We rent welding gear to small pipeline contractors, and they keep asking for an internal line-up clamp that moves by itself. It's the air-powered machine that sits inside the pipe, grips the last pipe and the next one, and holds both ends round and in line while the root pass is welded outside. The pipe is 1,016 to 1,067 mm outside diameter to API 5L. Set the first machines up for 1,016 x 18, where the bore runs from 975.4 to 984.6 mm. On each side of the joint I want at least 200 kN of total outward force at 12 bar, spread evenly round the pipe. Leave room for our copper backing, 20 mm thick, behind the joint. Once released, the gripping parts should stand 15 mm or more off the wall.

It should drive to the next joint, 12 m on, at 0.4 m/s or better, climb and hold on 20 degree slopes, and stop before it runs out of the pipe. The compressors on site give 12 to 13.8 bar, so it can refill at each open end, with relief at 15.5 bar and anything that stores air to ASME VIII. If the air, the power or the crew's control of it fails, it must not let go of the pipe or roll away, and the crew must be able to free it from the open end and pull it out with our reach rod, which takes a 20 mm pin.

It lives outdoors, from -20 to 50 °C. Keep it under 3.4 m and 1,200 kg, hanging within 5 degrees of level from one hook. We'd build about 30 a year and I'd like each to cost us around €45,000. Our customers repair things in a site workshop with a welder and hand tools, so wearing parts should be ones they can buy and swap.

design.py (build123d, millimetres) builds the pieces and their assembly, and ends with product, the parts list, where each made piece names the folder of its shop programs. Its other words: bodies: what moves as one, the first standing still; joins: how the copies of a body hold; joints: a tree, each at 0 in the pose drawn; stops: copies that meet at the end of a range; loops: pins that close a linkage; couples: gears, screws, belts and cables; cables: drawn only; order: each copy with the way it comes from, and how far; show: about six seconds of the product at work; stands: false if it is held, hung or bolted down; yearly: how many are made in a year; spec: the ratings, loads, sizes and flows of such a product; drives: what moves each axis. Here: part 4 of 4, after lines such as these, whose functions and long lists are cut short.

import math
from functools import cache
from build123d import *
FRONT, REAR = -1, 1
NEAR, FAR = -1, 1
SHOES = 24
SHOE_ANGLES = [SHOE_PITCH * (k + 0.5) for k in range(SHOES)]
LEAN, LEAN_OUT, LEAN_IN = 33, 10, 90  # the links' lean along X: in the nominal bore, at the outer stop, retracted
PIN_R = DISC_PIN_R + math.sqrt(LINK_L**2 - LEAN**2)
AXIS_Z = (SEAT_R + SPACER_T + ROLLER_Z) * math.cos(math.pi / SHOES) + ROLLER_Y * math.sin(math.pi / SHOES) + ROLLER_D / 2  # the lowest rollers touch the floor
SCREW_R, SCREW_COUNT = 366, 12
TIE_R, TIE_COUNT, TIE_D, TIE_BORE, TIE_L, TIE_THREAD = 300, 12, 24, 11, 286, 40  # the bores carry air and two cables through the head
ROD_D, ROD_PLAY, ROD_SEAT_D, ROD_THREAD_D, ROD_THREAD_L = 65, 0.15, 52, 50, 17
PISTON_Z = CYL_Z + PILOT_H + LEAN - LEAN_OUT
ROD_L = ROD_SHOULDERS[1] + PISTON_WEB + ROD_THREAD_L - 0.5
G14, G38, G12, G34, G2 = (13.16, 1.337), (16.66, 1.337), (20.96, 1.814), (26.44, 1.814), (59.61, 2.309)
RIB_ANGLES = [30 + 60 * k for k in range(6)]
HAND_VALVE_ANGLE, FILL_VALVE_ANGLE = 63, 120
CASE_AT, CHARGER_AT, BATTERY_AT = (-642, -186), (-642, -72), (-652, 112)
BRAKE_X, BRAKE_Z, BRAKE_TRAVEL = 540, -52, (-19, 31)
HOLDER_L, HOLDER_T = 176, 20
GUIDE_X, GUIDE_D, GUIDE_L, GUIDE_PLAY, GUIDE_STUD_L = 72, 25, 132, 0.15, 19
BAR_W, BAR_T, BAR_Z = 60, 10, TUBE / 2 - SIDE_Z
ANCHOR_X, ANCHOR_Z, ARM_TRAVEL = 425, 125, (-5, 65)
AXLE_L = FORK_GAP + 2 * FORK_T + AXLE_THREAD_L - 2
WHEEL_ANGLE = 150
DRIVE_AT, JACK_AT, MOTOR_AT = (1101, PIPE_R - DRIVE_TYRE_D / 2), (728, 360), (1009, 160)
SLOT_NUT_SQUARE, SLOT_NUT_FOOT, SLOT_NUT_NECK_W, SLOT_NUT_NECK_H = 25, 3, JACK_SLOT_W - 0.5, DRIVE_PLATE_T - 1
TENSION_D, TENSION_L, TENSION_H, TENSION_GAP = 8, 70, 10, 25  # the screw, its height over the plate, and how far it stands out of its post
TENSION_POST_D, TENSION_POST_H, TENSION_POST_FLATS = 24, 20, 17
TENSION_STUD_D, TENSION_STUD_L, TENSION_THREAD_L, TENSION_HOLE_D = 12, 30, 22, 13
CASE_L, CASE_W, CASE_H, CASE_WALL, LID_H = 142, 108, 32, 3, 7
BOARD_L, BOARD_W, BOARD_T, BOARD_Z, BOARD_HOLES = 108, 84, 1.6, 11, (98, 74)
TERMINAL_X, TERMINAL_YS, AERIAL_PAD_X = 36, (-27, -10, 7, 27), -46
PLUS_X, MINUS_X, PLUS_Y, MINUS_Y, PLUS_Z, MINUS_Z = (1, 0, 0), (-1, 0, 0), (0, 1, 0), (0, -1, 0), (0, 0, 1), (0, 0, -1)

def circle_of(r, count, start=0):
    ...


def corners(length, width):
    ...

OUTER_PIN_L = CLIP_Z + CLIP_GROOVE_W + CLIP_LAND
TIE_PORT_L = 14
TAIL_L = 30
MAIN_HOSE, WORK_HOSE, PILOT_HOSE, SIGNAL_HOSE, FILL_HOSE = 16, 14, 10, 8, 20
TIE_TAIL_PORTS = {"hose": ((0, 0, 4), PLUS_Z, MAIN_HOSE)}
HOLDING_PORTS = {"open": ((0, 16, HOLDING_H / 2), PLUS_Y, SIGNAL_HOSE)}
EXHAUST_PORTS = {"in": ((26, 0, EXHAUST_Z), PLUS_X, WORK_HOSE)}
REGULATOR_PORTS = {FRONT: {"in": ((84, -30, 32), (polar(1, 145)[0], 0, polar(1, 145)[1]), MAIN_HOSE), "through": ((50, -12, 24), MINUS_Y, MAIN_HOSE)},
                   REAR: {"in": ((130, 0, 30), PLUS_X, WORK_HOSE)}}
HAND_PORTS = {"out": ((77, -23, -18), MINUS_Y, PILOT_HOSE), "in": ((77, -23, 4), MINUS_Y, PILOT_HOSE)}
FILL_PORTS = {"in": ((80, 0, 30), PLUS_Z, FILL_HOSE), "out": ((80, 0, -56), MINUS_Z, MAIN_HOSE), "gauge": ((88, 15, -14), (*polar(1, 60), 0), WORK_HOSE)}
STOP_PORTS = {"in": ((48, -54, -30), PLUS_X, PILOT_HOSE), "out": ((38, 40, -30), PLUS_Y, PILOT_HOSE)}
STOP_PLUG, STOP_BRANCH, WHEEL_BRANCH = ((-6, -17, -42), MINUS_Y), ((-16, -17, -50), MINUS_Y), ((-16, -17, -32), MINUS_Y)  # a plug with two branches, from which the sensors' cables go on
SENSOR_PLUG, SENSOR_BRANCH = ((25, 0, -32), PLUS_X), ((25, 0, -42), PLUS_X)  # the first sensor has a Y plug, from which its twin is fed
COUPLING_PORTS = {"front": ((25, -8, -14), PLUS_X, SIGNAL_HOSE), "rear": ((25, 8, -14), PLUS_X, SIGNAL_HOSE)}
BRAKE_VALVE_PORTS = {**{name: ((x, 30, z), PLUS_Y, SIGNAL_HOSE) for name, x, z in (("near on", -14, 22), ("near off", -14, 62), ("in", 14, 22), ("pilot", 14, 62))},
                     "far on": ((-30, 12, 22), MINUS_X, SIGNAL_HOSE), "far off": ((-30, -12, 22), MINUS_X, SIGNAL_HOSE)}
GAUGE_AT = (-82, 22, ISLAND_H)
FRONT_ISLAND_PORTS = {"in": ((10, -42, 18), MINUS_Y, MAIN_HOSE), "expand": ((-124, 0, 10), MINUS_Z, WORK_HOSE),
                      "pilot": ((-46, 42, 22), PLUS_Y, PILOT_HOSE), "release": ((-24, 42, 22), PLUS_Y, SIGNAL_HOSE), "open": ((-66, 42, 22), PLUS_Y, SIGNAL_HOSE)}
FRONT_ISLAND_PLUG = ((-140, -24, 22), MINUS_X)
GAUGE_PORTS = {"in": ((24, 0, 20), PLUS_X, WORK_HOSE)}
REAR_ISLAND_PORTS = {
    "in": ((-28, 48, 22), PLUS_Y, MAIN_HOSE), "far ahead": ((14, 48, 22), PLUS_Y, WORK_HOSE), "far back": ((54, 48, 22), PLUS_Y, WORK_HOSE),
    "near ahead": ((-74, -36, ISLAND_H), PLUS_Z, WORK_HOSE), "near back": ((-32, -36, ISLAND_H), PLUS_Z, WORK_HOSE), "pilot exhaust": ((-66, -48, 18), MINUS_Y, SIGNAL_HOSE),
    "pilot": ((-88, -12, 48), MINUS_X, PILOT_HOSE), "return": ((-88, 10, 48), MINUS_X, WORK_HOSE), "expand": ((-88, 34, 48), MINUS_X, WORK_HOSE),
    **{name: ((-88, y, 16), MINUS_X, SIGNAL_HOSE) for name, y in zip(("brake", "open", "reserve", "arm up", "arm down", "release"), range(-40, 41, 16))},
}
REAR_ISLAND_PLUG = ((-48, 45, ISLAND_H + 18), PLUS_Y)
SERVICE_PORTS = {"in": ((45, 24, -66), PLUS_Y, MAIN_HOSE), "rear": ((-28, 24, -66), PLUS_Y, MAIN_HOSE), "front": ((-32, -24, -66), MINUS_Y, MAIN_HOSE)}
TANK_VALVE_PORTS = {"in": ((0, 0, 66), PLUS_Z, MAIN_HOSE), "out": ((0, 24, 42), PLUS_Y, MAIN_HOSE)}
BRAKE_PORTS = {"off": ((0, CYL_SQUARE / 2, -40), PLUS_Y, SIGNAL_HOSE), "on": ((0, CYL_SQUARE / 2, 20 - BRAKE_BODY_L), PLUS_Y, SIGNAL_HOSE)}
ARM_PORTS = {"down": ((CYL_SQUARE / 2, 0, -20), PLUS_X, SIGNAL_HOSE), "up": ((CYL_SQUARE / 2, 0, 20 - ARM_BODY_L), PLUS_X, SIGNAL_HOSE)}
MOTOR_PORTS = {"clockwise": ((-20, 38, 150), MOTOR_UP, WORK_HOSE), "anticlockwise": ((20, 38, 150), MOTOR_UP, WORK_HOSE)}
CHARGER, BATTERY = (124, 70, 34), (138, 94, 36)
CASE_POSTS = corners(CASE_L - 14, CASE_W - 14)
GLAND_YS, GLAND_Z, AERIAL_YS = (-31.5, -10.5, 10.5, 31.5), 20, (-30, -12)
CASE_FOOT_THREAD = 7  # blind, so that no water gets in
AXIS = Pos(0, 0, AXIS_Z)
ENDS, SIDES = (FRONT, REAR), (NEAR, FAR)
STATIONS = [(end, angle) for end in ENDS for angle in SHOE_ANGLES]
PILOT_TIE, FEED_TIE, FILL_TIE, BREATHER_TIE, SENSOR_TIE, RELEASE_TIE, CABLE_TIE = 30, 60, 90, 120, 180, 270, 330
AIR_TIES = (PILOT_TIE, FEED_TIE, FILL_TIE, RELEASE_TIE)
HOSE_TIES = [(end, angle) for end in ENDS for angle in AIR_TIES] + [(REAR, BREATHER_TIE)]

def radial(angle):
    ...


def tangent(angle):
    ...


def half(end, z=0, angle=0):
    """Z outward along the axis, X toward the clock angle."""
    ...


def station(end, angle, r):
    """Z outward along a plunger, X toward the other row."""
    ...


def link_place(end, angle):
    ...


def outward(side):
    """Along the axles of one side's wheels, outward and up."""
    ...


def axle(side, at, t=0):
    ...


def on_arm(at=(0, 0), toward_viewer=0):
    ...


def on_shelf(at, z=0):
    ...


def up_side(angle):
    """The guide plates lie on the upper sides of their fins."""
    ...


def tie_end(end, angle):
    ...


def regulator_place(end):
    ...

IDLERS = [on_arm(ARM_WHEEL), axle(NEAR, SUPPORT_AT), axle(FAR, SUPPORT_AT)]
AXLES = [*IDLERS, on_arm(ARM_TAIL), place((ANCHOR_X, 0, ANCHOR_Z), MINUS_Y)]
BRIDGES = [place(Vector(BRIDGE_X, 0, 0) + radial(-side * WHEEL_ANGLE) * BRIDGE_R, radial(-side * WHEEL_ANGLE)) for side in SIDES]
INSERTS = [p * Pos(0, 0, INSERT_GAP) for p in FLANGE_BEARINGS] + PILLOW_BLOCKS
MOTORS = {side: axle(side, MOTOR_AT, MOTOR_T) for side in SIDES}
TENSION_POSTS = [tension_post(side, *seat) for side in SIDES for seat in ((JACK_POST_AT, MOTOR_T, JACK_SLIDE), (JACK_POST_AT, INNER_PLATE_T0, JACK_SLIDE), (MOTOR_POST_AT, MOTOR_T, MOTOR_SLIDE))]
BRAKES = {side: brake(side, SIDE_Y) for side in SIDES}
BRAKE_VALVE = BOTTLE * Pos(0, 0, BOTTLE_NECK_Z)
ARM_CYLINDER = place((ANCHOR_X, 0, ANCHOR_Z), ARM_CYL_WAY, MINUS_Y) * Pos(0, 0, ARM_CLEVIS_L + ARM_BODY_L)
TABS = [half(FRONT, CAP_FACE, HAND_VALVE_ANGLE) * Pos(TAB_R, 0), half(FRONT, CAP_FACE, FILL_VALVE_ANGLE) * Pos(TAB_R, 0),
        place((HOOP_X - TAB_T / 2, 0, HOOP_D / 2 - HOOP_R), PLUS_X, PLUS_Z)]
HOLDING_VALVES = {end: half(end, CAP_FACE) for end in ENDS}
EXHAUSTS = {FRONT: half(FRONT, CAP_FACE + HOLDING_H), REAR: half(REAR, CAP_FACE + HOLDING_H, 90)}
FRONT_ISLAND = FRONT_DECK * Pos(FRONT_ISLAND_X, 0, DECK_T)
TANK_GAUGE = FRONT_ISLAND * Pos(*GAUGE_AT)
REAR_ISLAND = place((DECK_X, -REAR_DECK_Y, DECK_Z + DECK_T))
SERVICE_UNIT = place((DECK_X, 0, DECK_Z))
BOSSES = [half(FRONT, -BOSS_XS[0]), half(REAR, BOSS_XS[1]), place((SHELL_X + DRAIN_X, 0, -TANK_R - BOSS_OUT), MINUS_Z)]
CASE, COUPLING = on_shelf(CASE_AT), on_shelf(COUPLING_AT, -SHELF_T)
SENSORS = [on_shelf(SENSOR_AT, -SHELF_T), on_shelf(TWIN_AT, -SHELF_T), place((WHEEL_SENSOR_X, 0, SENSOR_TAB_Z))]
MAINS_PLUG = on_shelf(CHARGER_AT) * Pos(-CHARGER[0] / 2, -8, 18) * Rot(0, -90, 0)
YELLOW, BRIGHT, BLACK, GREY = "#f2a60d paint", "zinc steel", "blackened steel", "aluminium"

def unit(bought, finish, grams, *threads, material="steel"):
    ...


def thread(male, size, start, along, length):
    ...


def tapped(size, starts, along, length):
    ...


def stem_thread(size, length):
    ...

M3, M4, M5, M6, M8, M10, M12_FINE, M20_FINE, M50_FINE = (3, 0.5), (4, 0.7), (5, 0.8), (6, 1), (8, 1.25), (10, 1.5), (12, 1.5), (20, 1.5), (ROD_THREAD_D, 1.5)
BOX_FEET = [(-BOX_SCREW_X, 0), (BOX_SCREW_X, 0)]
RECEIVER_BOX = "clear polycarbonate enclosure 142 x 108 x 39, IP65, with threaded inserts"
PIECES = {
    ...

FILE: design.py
    "Brake valve": unit("5/2 air-piloted valve with a return spring set to 6 bar, on a G1/2 base with inlet check valve, 16 bar", GREY, 650, stem_thread(G12, 15), material="aluminium"),
    "Front valve island": unit("5/2 bistable solenoid valve with air override, on its base with a G1/4 gauge port, 24 V 2.4 W, 16 bar", "#38383c paint", 1200,
                               thread(False, G14, GAUGE_AT, MINUS_Z, 13), material="aluminium"),
    "Rear valve island": unit("island of solenoid valves, 24 V 2.4 W, 16 bar: 5/2 bistable with air override, 5/2 on a check plate, 5/3 with outside pilot on a regulator plate, 2/2 across a throttle",
                              "#8890a8 paint", 2600, material="aluminium"),
    "Tank gauge": unit("pressure gauge 0 to 25 bar on a needle valve G1/4", BRIGHT, 350, stem_thread(G14, 11)),
    "Service unit": unit("filter, regulator and oiler G1/2, 20 bar", GREY, 1700, material="aluminium"),
    "Tank valve": unit("tank valve block G2: open fill port, relief valve 15.5 bar, lockable shut-off that vents its outlet", "brass", 1900, stem_thread(G2, 22), material="brass"),
    "Tank plug": unit("inspection plug G2", BRIGHT, 620, stem_thread(G2, 22)),
    "Drain cock": unit("drain cock G3/4", "brass", 140, stem_thread(G34, 16), material="brass"),
    "Charger": unit("sealed battery charger, 230 V in, 29 V 2 A out, class II, fused", "#9a9ca6 paint", 380, *tapped(M5, BOX_FEET, PLUS_Z, 10), material="aluminium"),
    "Mains plug": unit("moulded appliance connector with cord, 250 V 2.5 A", "black plastic", 40, material="PVC"),
    "Battery": unit("lithium battery pack 24 V 4 Ah with main switch, protection board and thermistor", GREY, 850, *tapped(M5, BOX_FEET, PLUS_Z, 10), material="aluminium"),
    "Receiver case": unit(RECEIVER_BOX, "clear", 120, *tapped(M5, BOX_FEET, PLUS_Z, CASE_FOOT_THREAD), *tapped(M4, [(*p, CASE_H) for p in CASE_POSTS], MINUS_Z, 12),
                          *tapped(M3, [(*p, BOARD_Z) for p in corners(*BOARD_HOLES)], MINUS_Z, 6), *tapped(M12_FINE, [(CASE_L / 2, y, GLAND_Z) for y in GLAND_YS], MINUS_X, CASE_WALL),
                          *tapped(M12_FINE, [(-CASE_L / 2, y, GLAND_Z) for y in AERIAL_YS], PLUS_X, CASE_WALL), material="PC"),
    "Receiver lid": unit(RECEIVER_BOX, "clear", 60, material="PC"),
}
PIECES["Tie tube"]["threads"] = [thread(True, (TIE_D, 3), (0, 0, z), along, TIE_THREAD) for z, along in ((0, PLUS_Z), (TIE_L, MINUS_Z))]
PIECES["Piston rod"]["threads"] = [thread(True, M50_FINE, (0, 0, z), along, ROD_THREAD_L - 3) for z, along in ((0, PLUS_Z), (ROD_L, MINUS_Z))]
PIECES["Guide rod"]["threads"] = [thread(True, (16, 2), (0, 0, 3), PLUS_Z, GUIDE_STUD_L - 3)]
PIECES["Fork bridge"]["threads"] = tapped((16, 2), [(0, 0)], PLUS_Z, BAR_T)
PIECES["Slot nut"]["threads"] = tapped((12, 1.75), [(0, 0, -SLOT_NUT_FOOT)], PLUS_Z, SLOT_NUT_FOOT + SLOT_NUT_NECK_H)
PIECES["Tension post"]["threads"] = [thread(True, (TENSION_STUD_D, 1.75), (0, 0, -TENSION_STUD_L), PLUS_Z, TENSION_THREAD_L),
                                     thread(False, M8, (-TENSION_POST_FLATS / 2, 0, TENSION_H), PLUS_X, TENSION_POST_FLATS)]
PIECES["Pad holder"]["threads"] = tapped((16, 2), [(-GUIDE_X, 0), (GUIDE_X, 0)], PLUS_Z, HOLDER_T) + tapped(M20_FINE, [(0, 0)], PLUS_Z, HOLDER_T)


def one(name, index=0):
    return f"{name}-{index + 1}"


def some(name, count, group=0):
    """The copies of one piece in the group-th lot of count."""
    return [one(name, group * count + k) for k in range(count)]


def point(location, local=(0, 0, 0)):
    return [round(v, 4) for v in (location * Pos(local)).position]


def way(location, local=PLUS_Z):
    return [round(v, 6) for v in (location * Pos(local)).position - location.position]


def put(copies, direction=None, travel=100):
    step = {"put": [copies] if isinstance(copies, str) else list(copies)}
    return {**step, "from": [round(v, 6) for v in Vector(direction)], "travel": travel} if direction else step


def led_in(copies, *moves):
    return {**put(copies), "path": [[round(v, 4) for v in Vector(move)] for move in moves]}


def laid_in(copies, how):
    return {**put(copies), "in_place": how}


def group(name, *steps):
    return {"group": name, "steps": list(steps)}


def key_of(shaft):
    return one(("Jack key", "Wheel key")[shaft % 2], shaft // 2)


def back(direction):
    return -Vector(direction)


END_NAMES, SIDE_NAMES = ("front", "rear"), ("near", "far")
IDLER_NAMES, IDLER_TYRES = ("top wheel", "near support wheel", "far support wheel"), ("Top tyre-1", "Support tyre-1", "Support tyre-2")
bodies, joints, joins, loops, couples, stops, drives = {"frame": []}, [], [], [], [], [], []


def joint(name, kind, on, copies, location, axis=PLUS_Z, **more):
    bodies[name] = copies
    joints.append({"name": name, "type": kind, "on": on, "moves": name, "at": point(location), "axis": way(location, axis), **more})


def join(how, a, *others):
    joins.extend([a, b, how] for b in others)


# Both rows: against 1 bar of return air, a 12 inch piston gives 80.6 kN at 12 bar and 93.7 kN at 13.8 bar.
# The shoes span 927 retracted and 986.3 at the stop, 3.8 degrees short of dead centre; API 5L allows this pipe bores of 975.4 to 984.6.
# Without friction a row presses with 280 kN in the smallest, 365 kN in the nominal and 630 kN in the largest, and with 1,400 kN at the stop on 13.8 bar.
for e, (end, name) in enumerate(zip(ENDS, END_NAMES)):
    row = f"{name} row"
    joint(row, "slide", "frame", [one(n, e) for n in ("Piston", "Piston rod", "Rod bush", "Toggle disc", "Pin retainer", "Disc lock nut", "Piston lock nut", "Piston seat seal", "Piston guide band")]
          + some("Piston seal", 2, e) + some("Retainer screw", 6, e) + some("Inner link pin", SHOES, e), half(end, PISTON_Z), MINUS_Z, range=[LEAN - LEAN_IN, LEAN - LEAN_OUT])
    drives.append({"joint": row, "by": [one("Cylinder barrel", e), one("Piston", e)], "rated": 80600, "peak": 93700, "speed": 50})
    stops += [{"joint": row, "at": LEAN - LEAN_OUT, "between": [one("Piston", e), one("Head housing", e)]}, {"joint": row, "at": LEAN - LEAN_IN, "between": [one("Piston", e), one("Cylinder cap", e)]}]
    join("press", one("Guide ring", e), *some("Plunger bush", SHOES, e), *some("Plunger wiper", SHOES, e))
    join("press", one("Piston rod", e), one("Rod bush", e))
    join("press", one("Head housing", e), one("Rod gland", e))
    join("weld", one("Cylinder barrel", e), one("Cylinder flange", e), one("Cylinder cap", e))
    for k, angle in enumerate(SHOE_ANGLES):
        i, link, shoe = e * SHOES + k, f"{name} link {k + 1}", f"{name} shoe {k + 1}"
        joint(link, "hinge", row, [one("Toggle link", i), *some("Link bush", 2, i)], link_place(end, angle))
        joint(shoe, "slide", "frame", [one(n, i) for n in ("Plunger", "Outer link pin", "Pin circlip", "Shoe", "Shoe screw")] + [one("Shoe spacer" if e else "Backing carrier", k)]
              + some("Shoe roller", 2, i) + some("Roller pin", 2, i), station(end, angle, PIN_R))
        loops.append({"between": [link, shoe], "at": point(station(end, angle, PIN_R)), "axis": way(link_place(end, angle))})
        join("press", one("Toggle link", i), *some("Link bush", 2, i))
        join("press", one("Shoe", i), *some("Roller pin", 2, i))
join("press", "Centre plate-1", *some("Ring dowel", 2))  # m6 in H7, drawn at the nominal size

# The pressure arm, its cylinder and the three idle wheels. A 100 mm piston gives 9.4 kN at 12 bar and 10.8 kN at 13.8 bar.
# The arm presses its wheel to the wall with 6.2 kN, and this makes the traction: 20 degrees uphill, nose first, ask for a friction of 0.41; in reverse it climbs 16 at 0.6.
# Its wheel reaches 443 to 548 from the axis, so the cylinder has stroke left to press with in the widest 1067 pipe.
joint("arm", "hinge", "frame", [*some("Arm plate", 2), "Arm shaft-1", *some("Pillow block insert", 2), *some("Insert set screw", 2, 4), "Fork spacer-1", *some("Spacer screw", 2), "Axle-1", "Axle nut-1",
                                "Axle-4", "Axle nut-4", "Idler sleeve-1", *some("End sleeve", 2), *some("Eye sleeve", 2), *some("Bearing inner ring", 2)], on_arm())
joint("arm cylinder", "hinge", "frame", ["Arm cylinder-1"], AXLES[4])
joint("arm lift", "slide", "arm cylinder", ["Arm piston rod-1"], ARM_CYLINDER, range=list(ARM_TRAVEL))
loops.append({"between": ["arm lift", "arm"], "at": point(AXLES[3]), "axis": way(AXLES[3])})
drives.append({"joint": "arm lift", "by": ["Arm cylinder-1", "Arm piston rod-1"], "rated": 9400, "peak": 10800, "speed": 60})
join("weld", "Arm shaft-1", *some("Arm plate", 2))
for i, name in enumerate(IDLER_NAMES):
    joint(name, "hinge", "frame" if i else "arm", [one("Idler hub", i), IDLER_TYRES[i], *some("Bearing outer ring", 2, i)], IDLERS[i])
    join("press", one("Idler hub", i), *some("Bearing outer ring", 2, i))
    join("glue", one("Idler hub", i), IDLER_TYRES[i])  # the treads are cast onto their primed hubs

# Brakes and travel. On 20 degrees the weight pulls with 3.5 kN; at a friction of 0.6 both pads hold 11 kN.
# On 6.3 bar a motor gives 3.5 N m at 3000 rpm; through 15 x 26/13 x 24/13 = 55.4, less 10 %, that is 175 N m at the wheel and 0.54 m/s, and 260 N m at the start.
# The wheel's chain then pulls 2.4 and 3.6 kN, and breaks at 29.
# The tension screws set each chain to 6 mm of sag, the wheel's first; then the bearing screws are tightened to 50 N m, and the motor's to 24 N m.
for s, (side, name) in enumerate(zip(SIDES, SIDE_NAMES)):
    joint(f"{name} brake", "slide", "frame", [one(n, s) for n in ("Brake piston rod", "Pad holder", "Brake pad")] + some("Guide rod", 2, s) + some("Pad screw", 2, s), BRAKES[side], range=list(BRAKE_TRAVEL))
    drives.append({"joint": f"{name} brake", "by": [one("Brake cylinder", s), one("Brake piston rod", s)], "rated": 9400, "peak": 10800, "speed": 100})
    join("press", one("Brake plate", s), *some("Guide bush", 2, s))
    on_shaft = lambda i: [one("Drive shaft", i), key_of(i), one("Short sleeve", i), *some("Flange bearing insert", 2, i), *some("Insert set screw", 2, i)]
    wheel, jack, motor = f"{name} drive wheel", f"{name} jackshaft", f"{name} motor"
    joint(wheel, "hinge", "frame", on_shaft(2 * s + 1) + [one(n, s) for n in ("Drive hub", "Drive tyre", "Wheel sprocket")] + [one("Short sleeve", 4 + s)], axle(side, DRIVE_AT), (0, 0, -side))
    joint(jack, "hinge", "frame", on_shaft(2 * s) + [one(n, s) for n in ("Small jack sprocket", "Large jack sprocket", "Long sleeve")], axle(side, JACK_AT), (0, 0, -side))
    joint(motor, "hinge", "frame", [one(n, s) for n in ("Motor shaft", "Motor sprocket", "Sprocket washer", "Sprocket screw with thread lock")], axle(side, MOTOR_AT), (0, 0, -side))
    couples += [{"follows": jack, "drive": wheel, "between": [one("Small jack sprocket", s), one("Wheel sprocket", s)], "belt": one("Wheel chain", s)},
                {"follows": motor, "drive": jack, "between": [one("Motor sprocket", s), one("Large jack sprocket", s)], "belt": one("Motor chain", s)}]
    drives.append({"joint": wheel, "by": [one("Gearbox", s), one("Motor shaft", s)], "rated": 175, "peak": 260, "speed": 325})
    join("glue", one("Drive hub", s), one("Drive tyre", s))  # cast on, as the other treads

# MAG fillet and butt welds of the nose, the frame and the tank
for k in range(6):
    join("weld", one("Nose rib", k), "Nose hub-1", "Frame ring-1", one("Fin", k), one("Hoop bar", k), one("Hoop bar", (k + 1) % 6))
    join("weld", one("Gusset", k), "Rear ring-1", "Tank shell-1")
join("weld", "Nose hub-1", "Nose lug-1")
join("weld", "Nose brace-1", "Nose rib-1", "Nose rib-6")
join("weld", "Shelf-1", "Nose rib-2", "Nose rib-5")
join("weld", "Cylinder cap-1", *some("Valve tab", 2))
join("weld", "Hoop bar-4", "Valve tab-3")
for s in range(2):
    join("weld", one("Top rail", s), *some("Rail sleeve", 2, s))
RAILS = some("Side rail", 4) + some("Top rail", 2)
join("weld", "Frame ring-2", *RAILS, "Lifting plate-1", "Sensor tab-1", *some("Wheel plate", 4), *some("Brake stay", 2))
join("weld", "Rear ring-1", *RAILS, *some("Drive plate", 2), *some("Motor plate", 2))
join("weld", "Bulkhead-1", "Side rail-1", "Side rail-3", *some("Wheel plate", 4), *some("Drive plate", 2), *some("Motor plate", 2))
join("weld", "Bottle bar-1", "Side rail-1", "Side rail-3")
join("weld", "Top tie-1", "Lifting plate-1", *some("Top rail", 2))
for s in range(2):
    join("weld", one("End bar", s), *some("Side rail", 2, s))
    join("weld", one("Cross bar", s), "Side rail-2", "Side rail-4", *some("Post", 2, s), *some("Rear deck", 2))
    join("weld", one("Top rail", s), one("Post", s), one("Post", s + 2))
    join("weld", one("Brake plate", s), one("Side rail", 2 * s), one("Brake stay", s), "Bulkhead-1")
    join("weld", one("Fork bridge", s), *some("Wheel plate", 2, s))
    join("weld", one("Tank head", s), "Tank shell-1", one("Sight boss", s))
join("weld", "Tank shell-1", "Tank boss-1")
join("press", "Charger-1", "Mains plug-1")  # pushed into its socket by hand, and pulled out before the machine enters a pipe


def cylinder_weldment(e):
    out = (ENDS[e], 0, 0)
    return group(f"{END_NAMES[e]} cylinder", put(one("Cylinder barrel", e)), put(one("Cylinder flange", e), back(out), 30), put(one("Cylinder cap", e), out, 30),
                 *([] if e else [put(some("Valve tab", 2), out, 20)]))


def head_half(e):
    out, name, mine = Vector(ENDS[e], 0, 0), END_NAMES[e], list(enumerate(SHOE_ANGLES, e * SHOES))
    steps = [group(f"{name} toggles", put(one("Piston rod", e)), put(one("Rod bush", e), -out, 50), laid_in(one("Piston seat seal", e), "opened"), put(one("Toggle disc", e), -out, 80),
                   put(one("Disc lock nut", e), -out, 30),
                   *[step for i, a in mine for step in (group(f"link {i + 1}", put(one("Toggle link", i)), put(some("Link bush", 2, i), tangent(a), 20), put(one("Inner link pin", i), tangent(a), 40)),
                                                        put(f"@link {i + 1}", -out, 60))],
                   put(one("Pin retainer", e), -out, 50), put(some("Retainer screw", 6, e), -out, 40)),
             group(f"{name} housing", put(one("Head housing", e)), put(one("Rod gland", e), out, 50), laid_in(one("Rod seal", e), "opened"), put(one("Barrel seal", e), out, 20)),
             group(f"{name} piston", put(one("Piston", e)), laid_in(some("Piston seal", 2, e), "opened"), laid_in(one("Piston guide band", e), "wound")),
             put(one("Guide ring", e)), *[put(one(n, i), radial(a), 90) for n in ("Plunger bush", "Plunger wiper") for i, a in mine], put(f"@{name} toggles", out, 80)]
    for i, a in mine:
        steps += [put(one("Plunger", i), radial(a), 150), put(one("Outer link pin", i), tangent(a), OUTER_PIN_L + 0.5), laid_in(one("Pin circlip", i), "opened")]
    return group(f"{name} half", *steps, put(f"@{name} housing", out, 220), put(f"@{name} piston", out, 60), put(one("Piston lock nut", e), out, 30), put(f"@{name} cylinder", out, 90),
                 put(some("Cylinder screw", SCREW_COUNT, e), out, 200))


def shoe_steps(i, angle):
    return [group(f"shoe {i + 1}", put(one("Shoe", i)), put(some("Shoe roller", 2, i), radial(angle), 40), put(some("Roller pin", 2, i), PLUS_X, 60)),
            put(one("Shoe spacer", i - SHOES) if i >= SHOES else one("Backing carrier", i), radial(angle), 60), put(f"@shoe {i + 1}", radial(angle), 40), put(one("Shoe screw", i), radial(angle), 70)]


def idler_steps(i, from_outside):
    along, name = way(IDLERS[i]), IDLER_NAMES[i]
    rings = lambda k: [one("Bearing outer ring", k), one("Bearing inner ring", k)]
    return [group(name, put(one("Idler hub", i)), put(IDLER_TYRES[i], along, 70), put(rings(2 * i), along, 30), put(one("Idler sleeve", i), back(along), 60), put(rings(2 * i + 1), back(along), 30)),
            put(one("Fork spacer", i), from_outside, 120), put(one("Spacer screw", 2 * i), along, 40), put(one("Spacer screw", 2 * i + 1), back(along), 40),
            put(f"@{name}", from_outside, 120), put(some("End sleeve", 2, i), from_outside, 80), *axle_steps(i)]


def axle_steps(i):
    return [put(one("Axle", i), way(AXLES[i]), AXLE_L + 2), put(one("Axle nut", i), back(way(AXLES[i])), 30)]


def bearing_steps(k, direction):
    return [put([one("Flange bearing", k), one("Flange bearing insert", k)], direction, 45), put(some("Bearing washer", 2, k), direction, 20), put(some("Bearing screw", 2, k), direction, 35),
            put(one("Insert set screw", k), way(INSERTS[k], PLUS_X), 10)]


def tension_steps(k):
    up, behind = way(TENSION_POSTS[k]), way(TENSION_POSTS[k], MINUS_X)
    return [group(f"tensioner {k + 1}", put(one("Tension post", k)), put(one("Tension lock nut", k), behind, 20), put(one("Tension screw", k), behind, TENSION_L)),
            put(f"@tensioner {k + 1}", up, 40), put(one("Post nut", k), back(up), 25)]


def drive_steps(s):
    side = SIDES[s]
    out, below, jack, wheel = outward(side), radial(-side * WHEEL_ANGLE), 2 * s, 2 * s + 1
    steps = [step for k in range(3 * s, 3 * s + 3) for step in tension_steps(k)]
    steps += [led_in(some("Slot nut", 2, 2 * s + k), inward * 20, below * 150) for k, inward in enumerate((-out, out))]
    steps += [group(f"drive wheel {s + 1}", put(one("Drive hub", s)), put(one("Drive tyre", s), out, 70)), put(f"@drive wheel {s + 1}", below, 150)]
    steps += [put(one(n, s), below, 140) for n in ("Wheel sprocket", "Large jack sprocket", "Small jack sprocket")]
    for i, inner_sleeve in ((jack, one("Long sleeve", s)), (wheel, one("Short sleeve", 4 + s))):
        steps += [group(f"shaft {i + 1}", put(one("Drive shaft", i)), put(key_of(i), (-side, 0, 0), 20)), put(f"@shaft {i + 1}", out, 165),
                  put(one("Short sleeve", i), out, 60), put(inner_sleeve, -out, 95), *bearing_steps(2 * i, out), *bearing_steps(2 * i + 1, -out)]
    return steps + [put([one(n, s) for n in ("Gearbox", "Air motor", "Motor shaft")], out, 75), led_in(one("Motor clamp ring", s), out * -60, (-100, 0, 0), below * 400),
                    led_in(some("Motor screw", 4, s), out * -130, (0, 0, -600)), put(one("Motor sprocket", s), -out, 35),
                    put(one("Sprocket washer", s), -out, 10), put(one("Sprocket screw with thread lock", s), -out, 25), laid_in([one("Motor chain", s), one("Wheel chain", s)], "threaded")]


def brake_steps(s):  # the pad goes on straight, and the piston rod is then turned into its holder by spanner flats that aren't drawn
    out = Vector(0, SIDES[s], 0)
    return [put(some("Guide bush", 2, s), out, 55), led_in([one("Brake cylinder", s), one("Brake piston rod", s)], out * -130, (-600, 0, 0)), put(some("Brake cylinder screw", 4, s), out, 45),
            group(f"pad {s + 1}", put(one("Pad holder", s)), put(some("Guide rod", 2, s), -out, 25), put(one("Brake pad", s), out, 20), put(some("Pad screw", 2, s), -out, 45)), put(f"@pad {s + 1}", out, 145)]


order = [
    cylinder_weldment(0), cylinder_weldment(1),
    group("nose", put("Nose hub-1"), put("Nose lug-1", MINUS_X, 20), *[put(one("Nose rib", k), radial(a), 60) for k, a in enumerate(RIB_ANGLES)], put("Nose brace-1", (0.6, 0, 0.8), 80),
          *[put(one("Hoop bar", k), PLUS_X, 320) for k in range(6)], put("Shelf-1", PLUS_Z, 30), put("Valve tab-3", PLUS_Z, 20), put("Frame ring-1", PLUS_X, 20),
          *[put(one("Fin", k), radial(a), 40) for k, a in enumerate(RIB_ANGLES)],
          *[step for k, a in enumerate(RIB_ANGLES) for to in [tangent(a) * up_side(a)] for step in (put(one("Guide plate", k), to, 30), put(some("Guide washer", 2, k), to, 20), put(some("Guide screw", 2, k), to, 25))],
          put("Stop valve-1", MINUS_X, 30), put(some("Tab screw", 2, 2), PLUS_X, 25), put([*some("Pipe end sensor", 2), "Release coupling-1"], MINUS_Z, 30), put(some("Hanger screw", 6), PLUS_Z, 20),
          group("receiver", put("Receiver case-1"), put("Receiver board-1", PLUS_Z, 40), put(some("Board screw", 4), PLUS_Z, 30), put(some("Cable gland", 4), PLUS_X, 20), put(some("Cable gland", 2, 2), MINUS_X, 20),
                put("Receiver lid-1", PLUS_Z, 20), put(some("Lid screw", 4), PLUS_Z, 25)),
          put(["@receiver"], PLUS_Z, 20), put(["Charger-1", "Battery-1"], PLUS_Z, 20), put(some("Box screw", 6), MINUS_Z, 20), put("Mains plug-1", MINUS_X, 20)),
    group("tank", put("Tank shell-1"), put("Tank boss-1", MINUS_Z, 40), put("Tank head-1", MINUS_X, 30), put("Tank head-2", PLUS_X, 30), put("Sight boss-1", MINUS_X, 40), put("Sight boss-2", PLUS_X, 40)),
    group("arm", put("Arm shaft-1"), put("Arm plate-1", MINUS_Y, 130), put("Arm plate-2", PLUS_Y, 130), *idler_steps(0, PLUS_Z),
          *[step for s, side in enumerate(SIDES) for step in (put([one("Pillow block", s), one("Pillow block insert", s)], (0, side, 0), 50), put(one("Insert set screw", 8 + s), (-side, 0, 0), 10))]),
    group("frame", put("Frame ring-2"), put(RAILS, PLUS_X, 30), put(some("Rail sleeve", 4), PLUS_Z, 45), put(some("Wheel plate", 4), PLUS_X, 30), put(some("Brake stay", 2), PLUS_X, 30), put("Lifting plate-1", PLUS_X, 30),
          put("Sensor tab-1", PLUS_X, 30), put("Top tie-1", PLUS_Z, 60), put(some("Brake plate", 2), PLUS_X, 30), put("Bulkhead-1", PLUS_X, 30), put(some("Drive plate", 2) + some("Motor plate", 2), PLUS_X, 30),
          put("Bottle bar-1", PLUS_Z, 20), *[put(one("Fork bridge", s), way(BRIDGES[s]), 30) for s in range(2)],
          put(some("Cross bar", 2), PLUS_Z, 50), put(some("Post", 4), MINUS_X, 50), put(some("Rear deck", 2), PLUS_Z, 20), put(some("End bar", 2), PLUS_X, 50), put("Rear ring-1", PLUS_X, 30),
          put("@tank", PLUS_X, 150), *[put(one("Gusset", k), radial(a), 40) for k, a in enumerate(RIB_ANGLES)],
          put("Tank plug-1", PLUS_X, 25), put("Drain cock-1", MINUS_Z, 25),
          put("Pipe end sensor-3", MINUS_Z, 30), put(some("Hanger screw", 2, 3), PLUS_Z, 20),
          put("Service unit-1", MINUS_Z, 700), put(some("Service screw", 2), MINUS_Z, 700), put("Tank valve-1", MINUS_X, 1000),
          put("Rear valve island-1", PLUS_Z, 15), put(some("Island screw", 2, 1), PLUS_Z, 50),
          led_in("@arm", (0, 0, -45), (-288, 0, -130), (0, 0, -100), (0, 90, 0), (-900, 0, 0)), put(some("Block screw", 4), PLUS_Z, 80),
          *[led_in(some(name, 2, s), (0, 0, -20), (0, side * 400, 0)) for name in ("Block washer", "Block nut") for s, side in enumerate(SIDES)],
          led_in(["Arm cylinder-1", "Arm piston rod-1"], (0, 0, -90), (-800, 0, 0)), *[led_in(one("Eye sleeve", k), (0, 0, -60), (0, side * 500, 0)) for k, side in enumerate((FAR, NEAR))],
          put("Axle-4", MINUS_Y, 520), put("Axle nut-4", PLUS_Y, 420), *[led_in(copy, (0, side * 130, 0), (0, 0, -60), (0, side * 400, 0)) for copy, side in (("Axle-5", NEAR), ("Axle nut-5", FAR))],
          led_in("Reserve bottle-1", (0, 0, 3), (0, -600, 0)), put(some("Bottle screw", 2), PLUS_Z, 25), put("Brake valve-1", MINUS_Y, 250),
          *[put(one(name, s), way(BRIDGES[s]), 45) for name in ("Bridge nut", "Bridge screw") for s in range(2)],
          *drive_steps(0), *drive_steps(1), *brake_steps(0), *brake_steps(1), *idler_steps(1, radial(WHEEL_ANGLE)), *idler_steps(2, radial(-WHEEL_ANGLE))),
    head_half(0), head_half(1),
    put("Centre plate-1"), put(some("Ring dowel", 2), PLUS_X, 40), put("Shaft hub-1", PLUS_X, 30), put(some("Hub screw", 4), PLUS_X, 30), put("Centre shaft-1", PLUS_X, 230),
    put("Hub set screw-1", PLUS_Z, 20), put("@front half", MINUS_X, 200), put(some("Tie tube", TIE_COUNT), PLUS_X, 160), put(some("Tie nut", TIE_COUNT), MINUS_X, 40),
    put("@rear half", PLUS_X, 200), put(some("Tie nut", TIE_COUNT, 1), PLUS_X, 40),
    put(some("Hose tail", len(AIR_TIES)) + ["Pilot silencer-1", "Tie gland-1", "Tie gland-3"], MINUS_X, 20), put(some("Hose tail", len(HOSE_TIES))[len(AIR_TIES):] + ["Tie gland-2", "Tie gland-4"], PLUS_X, 20),
    *[step for i, (_, angle) in enumerate(STATIONS) for step in shoe_steps(i, angle)],
    put("Front regulator-1", way(regulator_place(FRONT)), 20), put("Rear regulator-1", way(regulator_place(REAR)), 20),
    *[put(one(name, e), (end, 0, 0), 25) for name in ("Holding valve", "Quick exhaust valve") for e, end in enumerate(ENDS)],
    put("Hand valve-1", radial(HAND_VALVE_ANGLE), 40), put("Fill valve-1", radial(FILL_VALVE_ANGLE), 40), put(some("Tab screw", 4), MINUS_X, 25),
    put("Front deck-1", PLUS_Z, 20), put(some("Deck screw", 2), PLUS_Z, 30), put("Front valve island-1", PLUS_Z, 50), put(some("Island screw", 2), PLUS_Z, 55), put("Tank gauge-1", PLUS_Z, 20),
    put("@frame", PLUS_X, 420), *[led_in(one("Frame screw", SCREW_COUNT + k), (55, 0, 0), way(half(REAR), (*p, 0))) for k, p in enumerate(circle_of(150, SCREW_COUNT, 15))],
    put("@nose", MINUS_X, 420), put(some("Frame screw", SCREW_COUNT), MINUS_X, 55),
]

# Air. Tank, 265 l at 12 to 13.8 bar, filled through: supply hose, fill valve, tie tube, tank valve. The gauge and the relief valve are always open to the tank.
#   Supply: tank valve's shut-off, which vents all after it -> filter, regulator and oiler -> rear island, and -> tie tube -> through port of the front regulator -> front valve.
#   Rows: bistable 5/2 -> quick exhaust -> holding valve -> cap side. The holding valve sits in the cap and opens only on the 5/2's other port, "open",
#     so a stop, a flat battery, an empty tank or a burst hose doesn't let go of the pipe. Each row returns on 1 bar that its regulator keeps on the rod side.
#   Run line: front valve's base -> stop valve -> hand valve -> tie tube -> rear island, where it pilots the motors' 5/3 -> pilot of the brake valve.
#     Stop valve without power, or hand valve thrown: that valve shuts the feed and vents the line after it. The motors stop, the brakes go on, and no tank air is lost.
#   Brakes: rear island -> check valve -> reserve bottle, 4.3 l -> brake valve -> both cylinders. They are off only while the run line has over 6 bar.
#     A burst hose or a run-down tank therefore sets them from the bottle, with 5.1 bar at the least: 4.8 kN of hold.
#   Motors: 5/3 at 6.3 bar; their exhaust passes a throttle, for a creep of 50 mm/s, unless the 2/2 across it is on. They face each other, so the far one is plumbed the other way round.
#   Release without battery or radio: a hose along the reach rod plugs onto the release coupling -> front valve, and -> tie tube -> rear island. Its air shifts both rows' valves to "open",
#     and through shuttles in their bases it feeds them and the brake valve's pilot, but not the motors'. While the tank has air to return the rows, the machine can then be drawn out by the rod; venting that hose sets the brakes.
#   Exhausts leave through the valves' silencers, the island's pilot exhaust through a tie tube.
# Electric. Mains 230 V 0.3 A -> class II charger, 29 V 2 A -> battery, 24 V 4 Ah, and its switch -> receiver board, fused at 2 A; its converter gives 3.3 V 0.1 A to controller and radio.
#   Nine low-side outputs, 24 V 0.1 A each: stop valve, front valve (3 cores), and six coils of the rear island (7 cores, through a tie tube). The loop is the aerial.
#   The stop valve has power only while a travel button is held. Its cable (6 cores) goes on from its plug to the three pipe end sensors, 24 V 30 mA each, the board's three inputs.
#   Two sensors look down at the wall, 700 ahead of the rows. When either loses the wall, or its cable, the machine stops within 300 and goes on ahead only at the creep.
#   The third looks down 155 ahead of the support wheels. When it loses the wall, or its cable, the board cuts the stop valve's power, and gives it again only for travel back.
def tail(location, ports, name, body="frame"):
    start, along, d = ports[name]
    return body, Vector(point(location, Vector(start) + Vector(along) * TAIL_L)), Vector(way(location, along)), d


def socket(location, start, along, d=6):
    return "frame", Vector(point(location, start)), Vector(way(location, along)), d


def tie(end, angle):
    return tail(tie_end(end, angle), TIE_TAIL_PORTS, "hose")


def on_floor(x, y, along, d):
    return socket(Pos(x, y, d / 2), (0, 0, 0), along, d)


def laid(a, lead_a, corners_between, lead_b, b):
    """From a to b inside a polygon, whose corners are measured from the middle of the head; it touches the middle of each side."""
    ring = [a[1] + a[2] * lead_a, *[Vector(point(AXIS, p)) for p in corners_between], b[1] + b[2] * lead_b]
    stations = [(a[0], a[1], a[2]), *[("frame", (p + q) / 2, (q - p).normalized()) for p, q in zip(ring, ring[1:])], (b[0], b[1], -b[2])]
    return [[body, [round(v, 2) for v in p], [round(v, 4) for v in along]] for body, p, along in stations]


def hose(a, lead_a, corners_between, lead_b, b, finish="black rubber"):
    return {"d": min(a[3], b[3]), "finish": finish, "through": laid(a, lead_a, corners_between, lead_b, b)}


def from_board(k):
    """From a terminal of the board to the mouth of its gland."""
    inner, mouth = socket(CASE, (CASE_L / 2 - 8, GLAND_YS[k], GLAND_Z), MINUS_X), socket(CASE, (CASE_L / 2 + 22, GLAND_YS[k], GLAND_Z), PLUS_X)
    return laid(socket(CASE, (TERMINAL_X, TERMINAL_YS[k], GLAND_Z - 4), PLUS_X), 8, [], 8, inner)[::2], mouth


def board_cable(k, *rest):
    inside, mouth = from_board(k)
    return {"d": 6, "finish": "black rubber", "through": inside + laid(mouth, *rest)}


def in_case(y):
    return socket(CASE, (AERIAL_PAD_X, y, BOARD_Z + BOARD_T), (-0.6, 0, 0.8), 3), socket(CASE, (-CASE_L / 2 + 8, y, GLAND_Z), PLUS_X, 3)


island = lambda name: tail(REAR_ISLAND, REAR_ISLAND_PORTS, name)
front_valve = lambda name: tail(FRONT_ISLAND, FRONT_ISLAND_PORTS, name)
brake_valve = lambda name: tail(BRAKE_VALVE, BRAKE_VALVE_PORTS, name)
fill_valve = lambda name: tail(TABS[1], FILL_PORTS, name)
service = lambda name: tail(SERVICE_UNIT, SERVICE_PORTS, name)
battery = lambda y: socket(on_shelf(BATTERY_AT), (BATTERY[0] / 2, y, 18), PLUS_X)
cable_tie = lambda end, angle=CABLE_TIE: socket(tie_end(end, angle), (0, 0, 20), PLUS_Z)
aerial_gland = lambda k: socket(CASE, (-CASE_L / 2 - 22, AERIAL_YS[k], GLAND_Z), MINUS_X, 3)

TUBING = "#e0801e plastic"

cables = [
    hose(fill_valve("in"), 70, [(-605, -230, -175), (-646, -230, -300), (-672, -235, -AXIS_Z + FILL_HOSE / 2)], 60, on_floor(-742, -475, (0.28, 0.96, 0), FILL_HOSE)),
    hose(fill_valve("out"), 54, [], 54, tie(FRONT, FILL_TIE)),
    hose(tail(TANK_GAUGE, GAUGE_PORTS, "in"), 95, [(-175, -80, 258), (-162, -215, 165), (-160, -275, 12), (-290, -282, 6)], 52, fill_valve("gauge")),
    hose(tail(regulator_place(FRONT), REGULATOR_PORTS[FRONT], "through"), 55, [], 60, front_valve("in")),
    hose(front_valve("expand"), 32, [], 32, tail(EXHAUSTS[FRONT], EXHAUST_PORTS, "in")),
    hose(front_valve("open"), 55, [(-382, 205, 70)], 150, tail(HOLDING_VALVES[FRONT], HOLDING_PORTS, "open")),
    hose(front_valve("pilot"), 80, [(-362, 220, 60), (-366, 220, -60), (-440, 150, -110)], 55, tail(TABS[2], STOP_PORTS, "in")),
    hose(tail(COUPLING, COUPLING_PORTS, "front"), 50, [(-480, 60, -85), (-400, 205, -25), (-340, 262, 0), (-340, 235, 110)], 90, front_valve("release")),
    hose(tail(COUPLING, COUPLING_PORTS, "rear"), 40, [(-495, 85, -95), (-390, 250, -50)], 120, tie(FRONT, RELEASE_TIE)),
    hose(tie(FRONT, FEED_TIE), 32, [], 32, tail(regulator_place(FRONT), REGULATOR_PORTS[FRONT], "in")),
    hose(tie(FRONT, PILOT_TIE), 85, [(-262, -150, 165), (-244, -204, 87), (-252, -238, 14)], 46, tail(TABS[0], HAND_PORTS, "out")),
    hose(tail(TABS[0], HAND_PORTS, "in"), 40, [(-432, -272, -60), (-440, -225, -200)], 70, tail(TABS[2], STOP_PORTS, "out")),
    hose(tie(REAR, FILL_TIE), 110, [(430, -232, 55), (600, -218, 50), (690, -110, 42), (860, -95, 20)], 90, tail(BOSSES[0], TANK_VALVE_PORTS, "in")),
    hose(tail(BOSSES[0], TANK_VALVE_PORTS, "out"), 56, [], 56, service("in")),
    hose(service("rear"), 75, [(950, 129, 228), (950, 10, 228)], 55, island("in")),
    hose(service("front"), 110, [(700, -250, 105), (430, -262, 115)], 110, tie(REAR, FEED_TIE)),
    hose(island("near ahead"), 50, [(994, -284, 297), (994, -284, 195)], 45, tail(MOTORS[NEAR], MOTOR_PORTS, "clockwise")),
    hose(island("near back"), 50, [(1036, -284, 297), (1036, -284, 195)], 45, tail(MOTORS[NEAR], MOTOR_PORTS, "anticlockwise")),
    *[hose(island(f"far {name}"), 200, [(x, 255, 205)], 50, tail(MOTORS[FAR], MOTOR_PORTS, port)) for name, port, x in (("ahead", "anticlockwise", 990), ("back", "clockwise", 1030))],
    hose(island("expand"), 120, [(640, -112, 190), (450, -118, 165)], 66, tail(EXHAUSTS[REAR], EXHAUST_PORTS, "in")),
    hose(island("return"), 160, [], 130, tail(regulator_place(REAR), REGULATOR_PORTS[REAR], "in")),
    hose(island("pilot"), 200, [], 200, tie(REAR, PILOT_TIE)),
    hose(island("pilot exhaust"), 38, [(800, -315, 205), (735, -268, 190), (715, -265, -30), (650, -200, -135), (420, -215, -145)], 120, tie(REAR, BREATHER_TIE)),
    hose(island("brake"), 125, [], 100, brake_valve("pilot"), TUBING),
    hose(island("reserve"), 100, [], 70, brake_valve("in"), TUBING),
    hose(island("open"), 160, [(560, -210, 165), (405, -150, 90)], 80, tail(HOLDING_VALVES[REAR], HOLDING_PORTS, "open"), TUBING),
    hose(island("release"), 30, [(830, -160, 110), (850, -150, -45), (850, 130, -45), (720, 225, 70), (480, 225, 60)], 130, tie(REAR, RELEASE_TIE), TUBING),
    hose(brake_valve("near off"), 75, [], 55, tail(BRAKES[NEAR], BRAKE_PORTS, "off"), TUBING),
    hose(brake_valve("near on"), 60, [], 40, tail(BRAKES[NEAR], BRAKE_PORTS, "on"), TUBING),
    hose(brake_valve("far off"), 34, [(621, 150, -59), (621, 200, 110)], 70, tail(BRAKES[FAR], BRAKE_PORTS, "off"), TUBING),
    hose(brake_valve("far on"), 34, [(621, 95, -35), (621, 125, 90)], 55, tail(BRAKES[FAR], BRAKE_PORTS, "on"), TUBING),
    hose(island("arm up"), 130, [(600, -150, 170)], 50, tail(ARM_CYLINDER, ARM_PORTS, "up", "arm cylinder"), TUBING),
    hose(island("arm down"), 60, [(720, -150, 130)], 50, tail(ARM_CYLINDER, ARM_PORTS, "down", "arm cylinder"), TUBING),
    hose(socket(MAINS_PLUG, (0, 0, 58), PLUS_Z), 28, [(-812, -128, -30), (-816, -130, -180), (-803, -130, -360), (-806, -135, 3 - AXIS_Z)], 70, on_floor(-826, -440, PLUS_Y, 6)),
    hose(socket(on_shelf(CHARGER_AT), (CHARGER[0] / 2, 12, 18), PLUS_X), 40, [], 40, battery(-24)),
    board_cable(0, 60, [(-480, -150, -70), (-495, -20, -170), (-470, 75, -235)], 45, socket(TABS[2], *STOP_PLUG)),
    hose(socket(TABS[2], *STOP_BRANCH, 4), 22, [(-492, 50, -270), (-462, 72, -180), (-470, 110, -125), (-545, 15, -70)], 70, socket(SENSORS[0], *SENSOR_PLUG, 4)),
    hose(socket(SENSORS[0], *SENSOR_BRANCH, 4), 24, [], 24, socket(SENSORS[1], *SENSOR_PLUG, 4)),
    {"d": 4, "finish": "black rubber", "through": laid(socket(TABS[2], *WHEEL_BRANCH, 4), 40, [(-400, 60, -355)], 100, cable_tie(FRONT, SENSOR_TIE))
                                                  + laid(cable_tie(REAR, SENSOR_TIE), 85, [], 38, socket(SENSORS[2], *SENSOR_PLUG, 4))},
    board_cable(1, 50, [(-505, -70, 95)], 55, socket(FRONT_ISLAND, *FRONT_ISLAND_PLUG)),
    board_cable(2, 28, [(-528, 0, 52)], 55, battery(-6)),
    board_cable(3, 45, [(-505, -60, -45), (-490, 130, -20), (-380, 215, 110)], 130, cable_tie(FRONT)),
    {"d": 3, "finish": "#1d3a2a plastic", "through": laid(aerial_gland(0), 16, [(-750, -240, 5), (-742, -240, -40), (-726, -240, -145), (-746, -240, -232), (-720, -240, -282), (-694, -240, -256),
                                                                           (-716, -240, -172), (-714, -240, -70), (-762, -216, -10)], 28, aerial_gland(1))},
]
cables[-2]["through"] += laid(cable_tie(REAR), 160, [(620, 170, 215), (820, 175, 215), (935, 160, 250)], 120, socket(REAR_ISLAND, *REAR_ISLAND_PLUG))
cables[-1]["through"][:0] = laid(in_case(AERIAL_YS[0])[0], 5, [], 7, in_case(AERIAL_YS[0])[1])[::2]
cables[-1]["through"] += laid(in_case(AERIAL_YS[1])[1], 7, [], 5, in_case(AERIAL_YS[1])[0])[::2]

RELIEF_BAR = 15.5
BOTH_WHEELS = lambda turn: {"near drive wheel": turn, "far drive wheel": turn, "near support wheel": turn, "far support wheel": -turn, "top wheel": -turn}
BOTH_BRAKES = lambda travel: {"near brake": travel, "far brake": travel}

product = {
    "name": "Self-propelled pneumatic internal pipeline line-up clamp",
    "yearly": 30,
    "pieces": PIECES,
    "bodies": bodies,
    "joins": joins,
    "joints": joints,
    "loops": loops,
    "couples": couples,
    "stops": stops,
    "drives": drives,
    "cables": cables,
    "order": order,
    "show": [{"move": {"front row": LEAN - LEAN_IN, "rear row": LEAN - LEAN_IN, "arm lift": ARM_TRAVEL[0]}, "seconds": 1.2},
             {"move": {**BOTH_BRAKES(BRAKE_TRAVEL[0]), "arm lift": 26}, "seconds": 0.7},
             {"move": BOTH_WHEELS(720), "seconds": 1.8},
             {"move": BOTH_BRAKES(16), "seconds": 0.5},
             {"move": {"rear row": 0}, "seconds": 1.2},
             {"move": {"front row": 0}, "seconds": 1.2}],
    "stands": False,
    "spec": {"size": [3029, 980, 980], "grams": 982000, "volts": 24, "use": "outdoor", "celsius": [-20, 50],
             "loads": [{"in": vessel, "bar": RELIEF_BAR} for vessel in ("Tank shell-1", *some("Cylinder barrel", 2))],
             "flows": [{"of": "air", "bar": RELIEF_BAR, "in": point(tie_end(FRONT, angle), (0, 0, -TIE_PORT_L - 2)), "out": point(tie_end(REAR, angle), (0, 0, -TIE_PORT_L - 2)), "bore": 10}
                       for angle in AIR_TIES]},
}
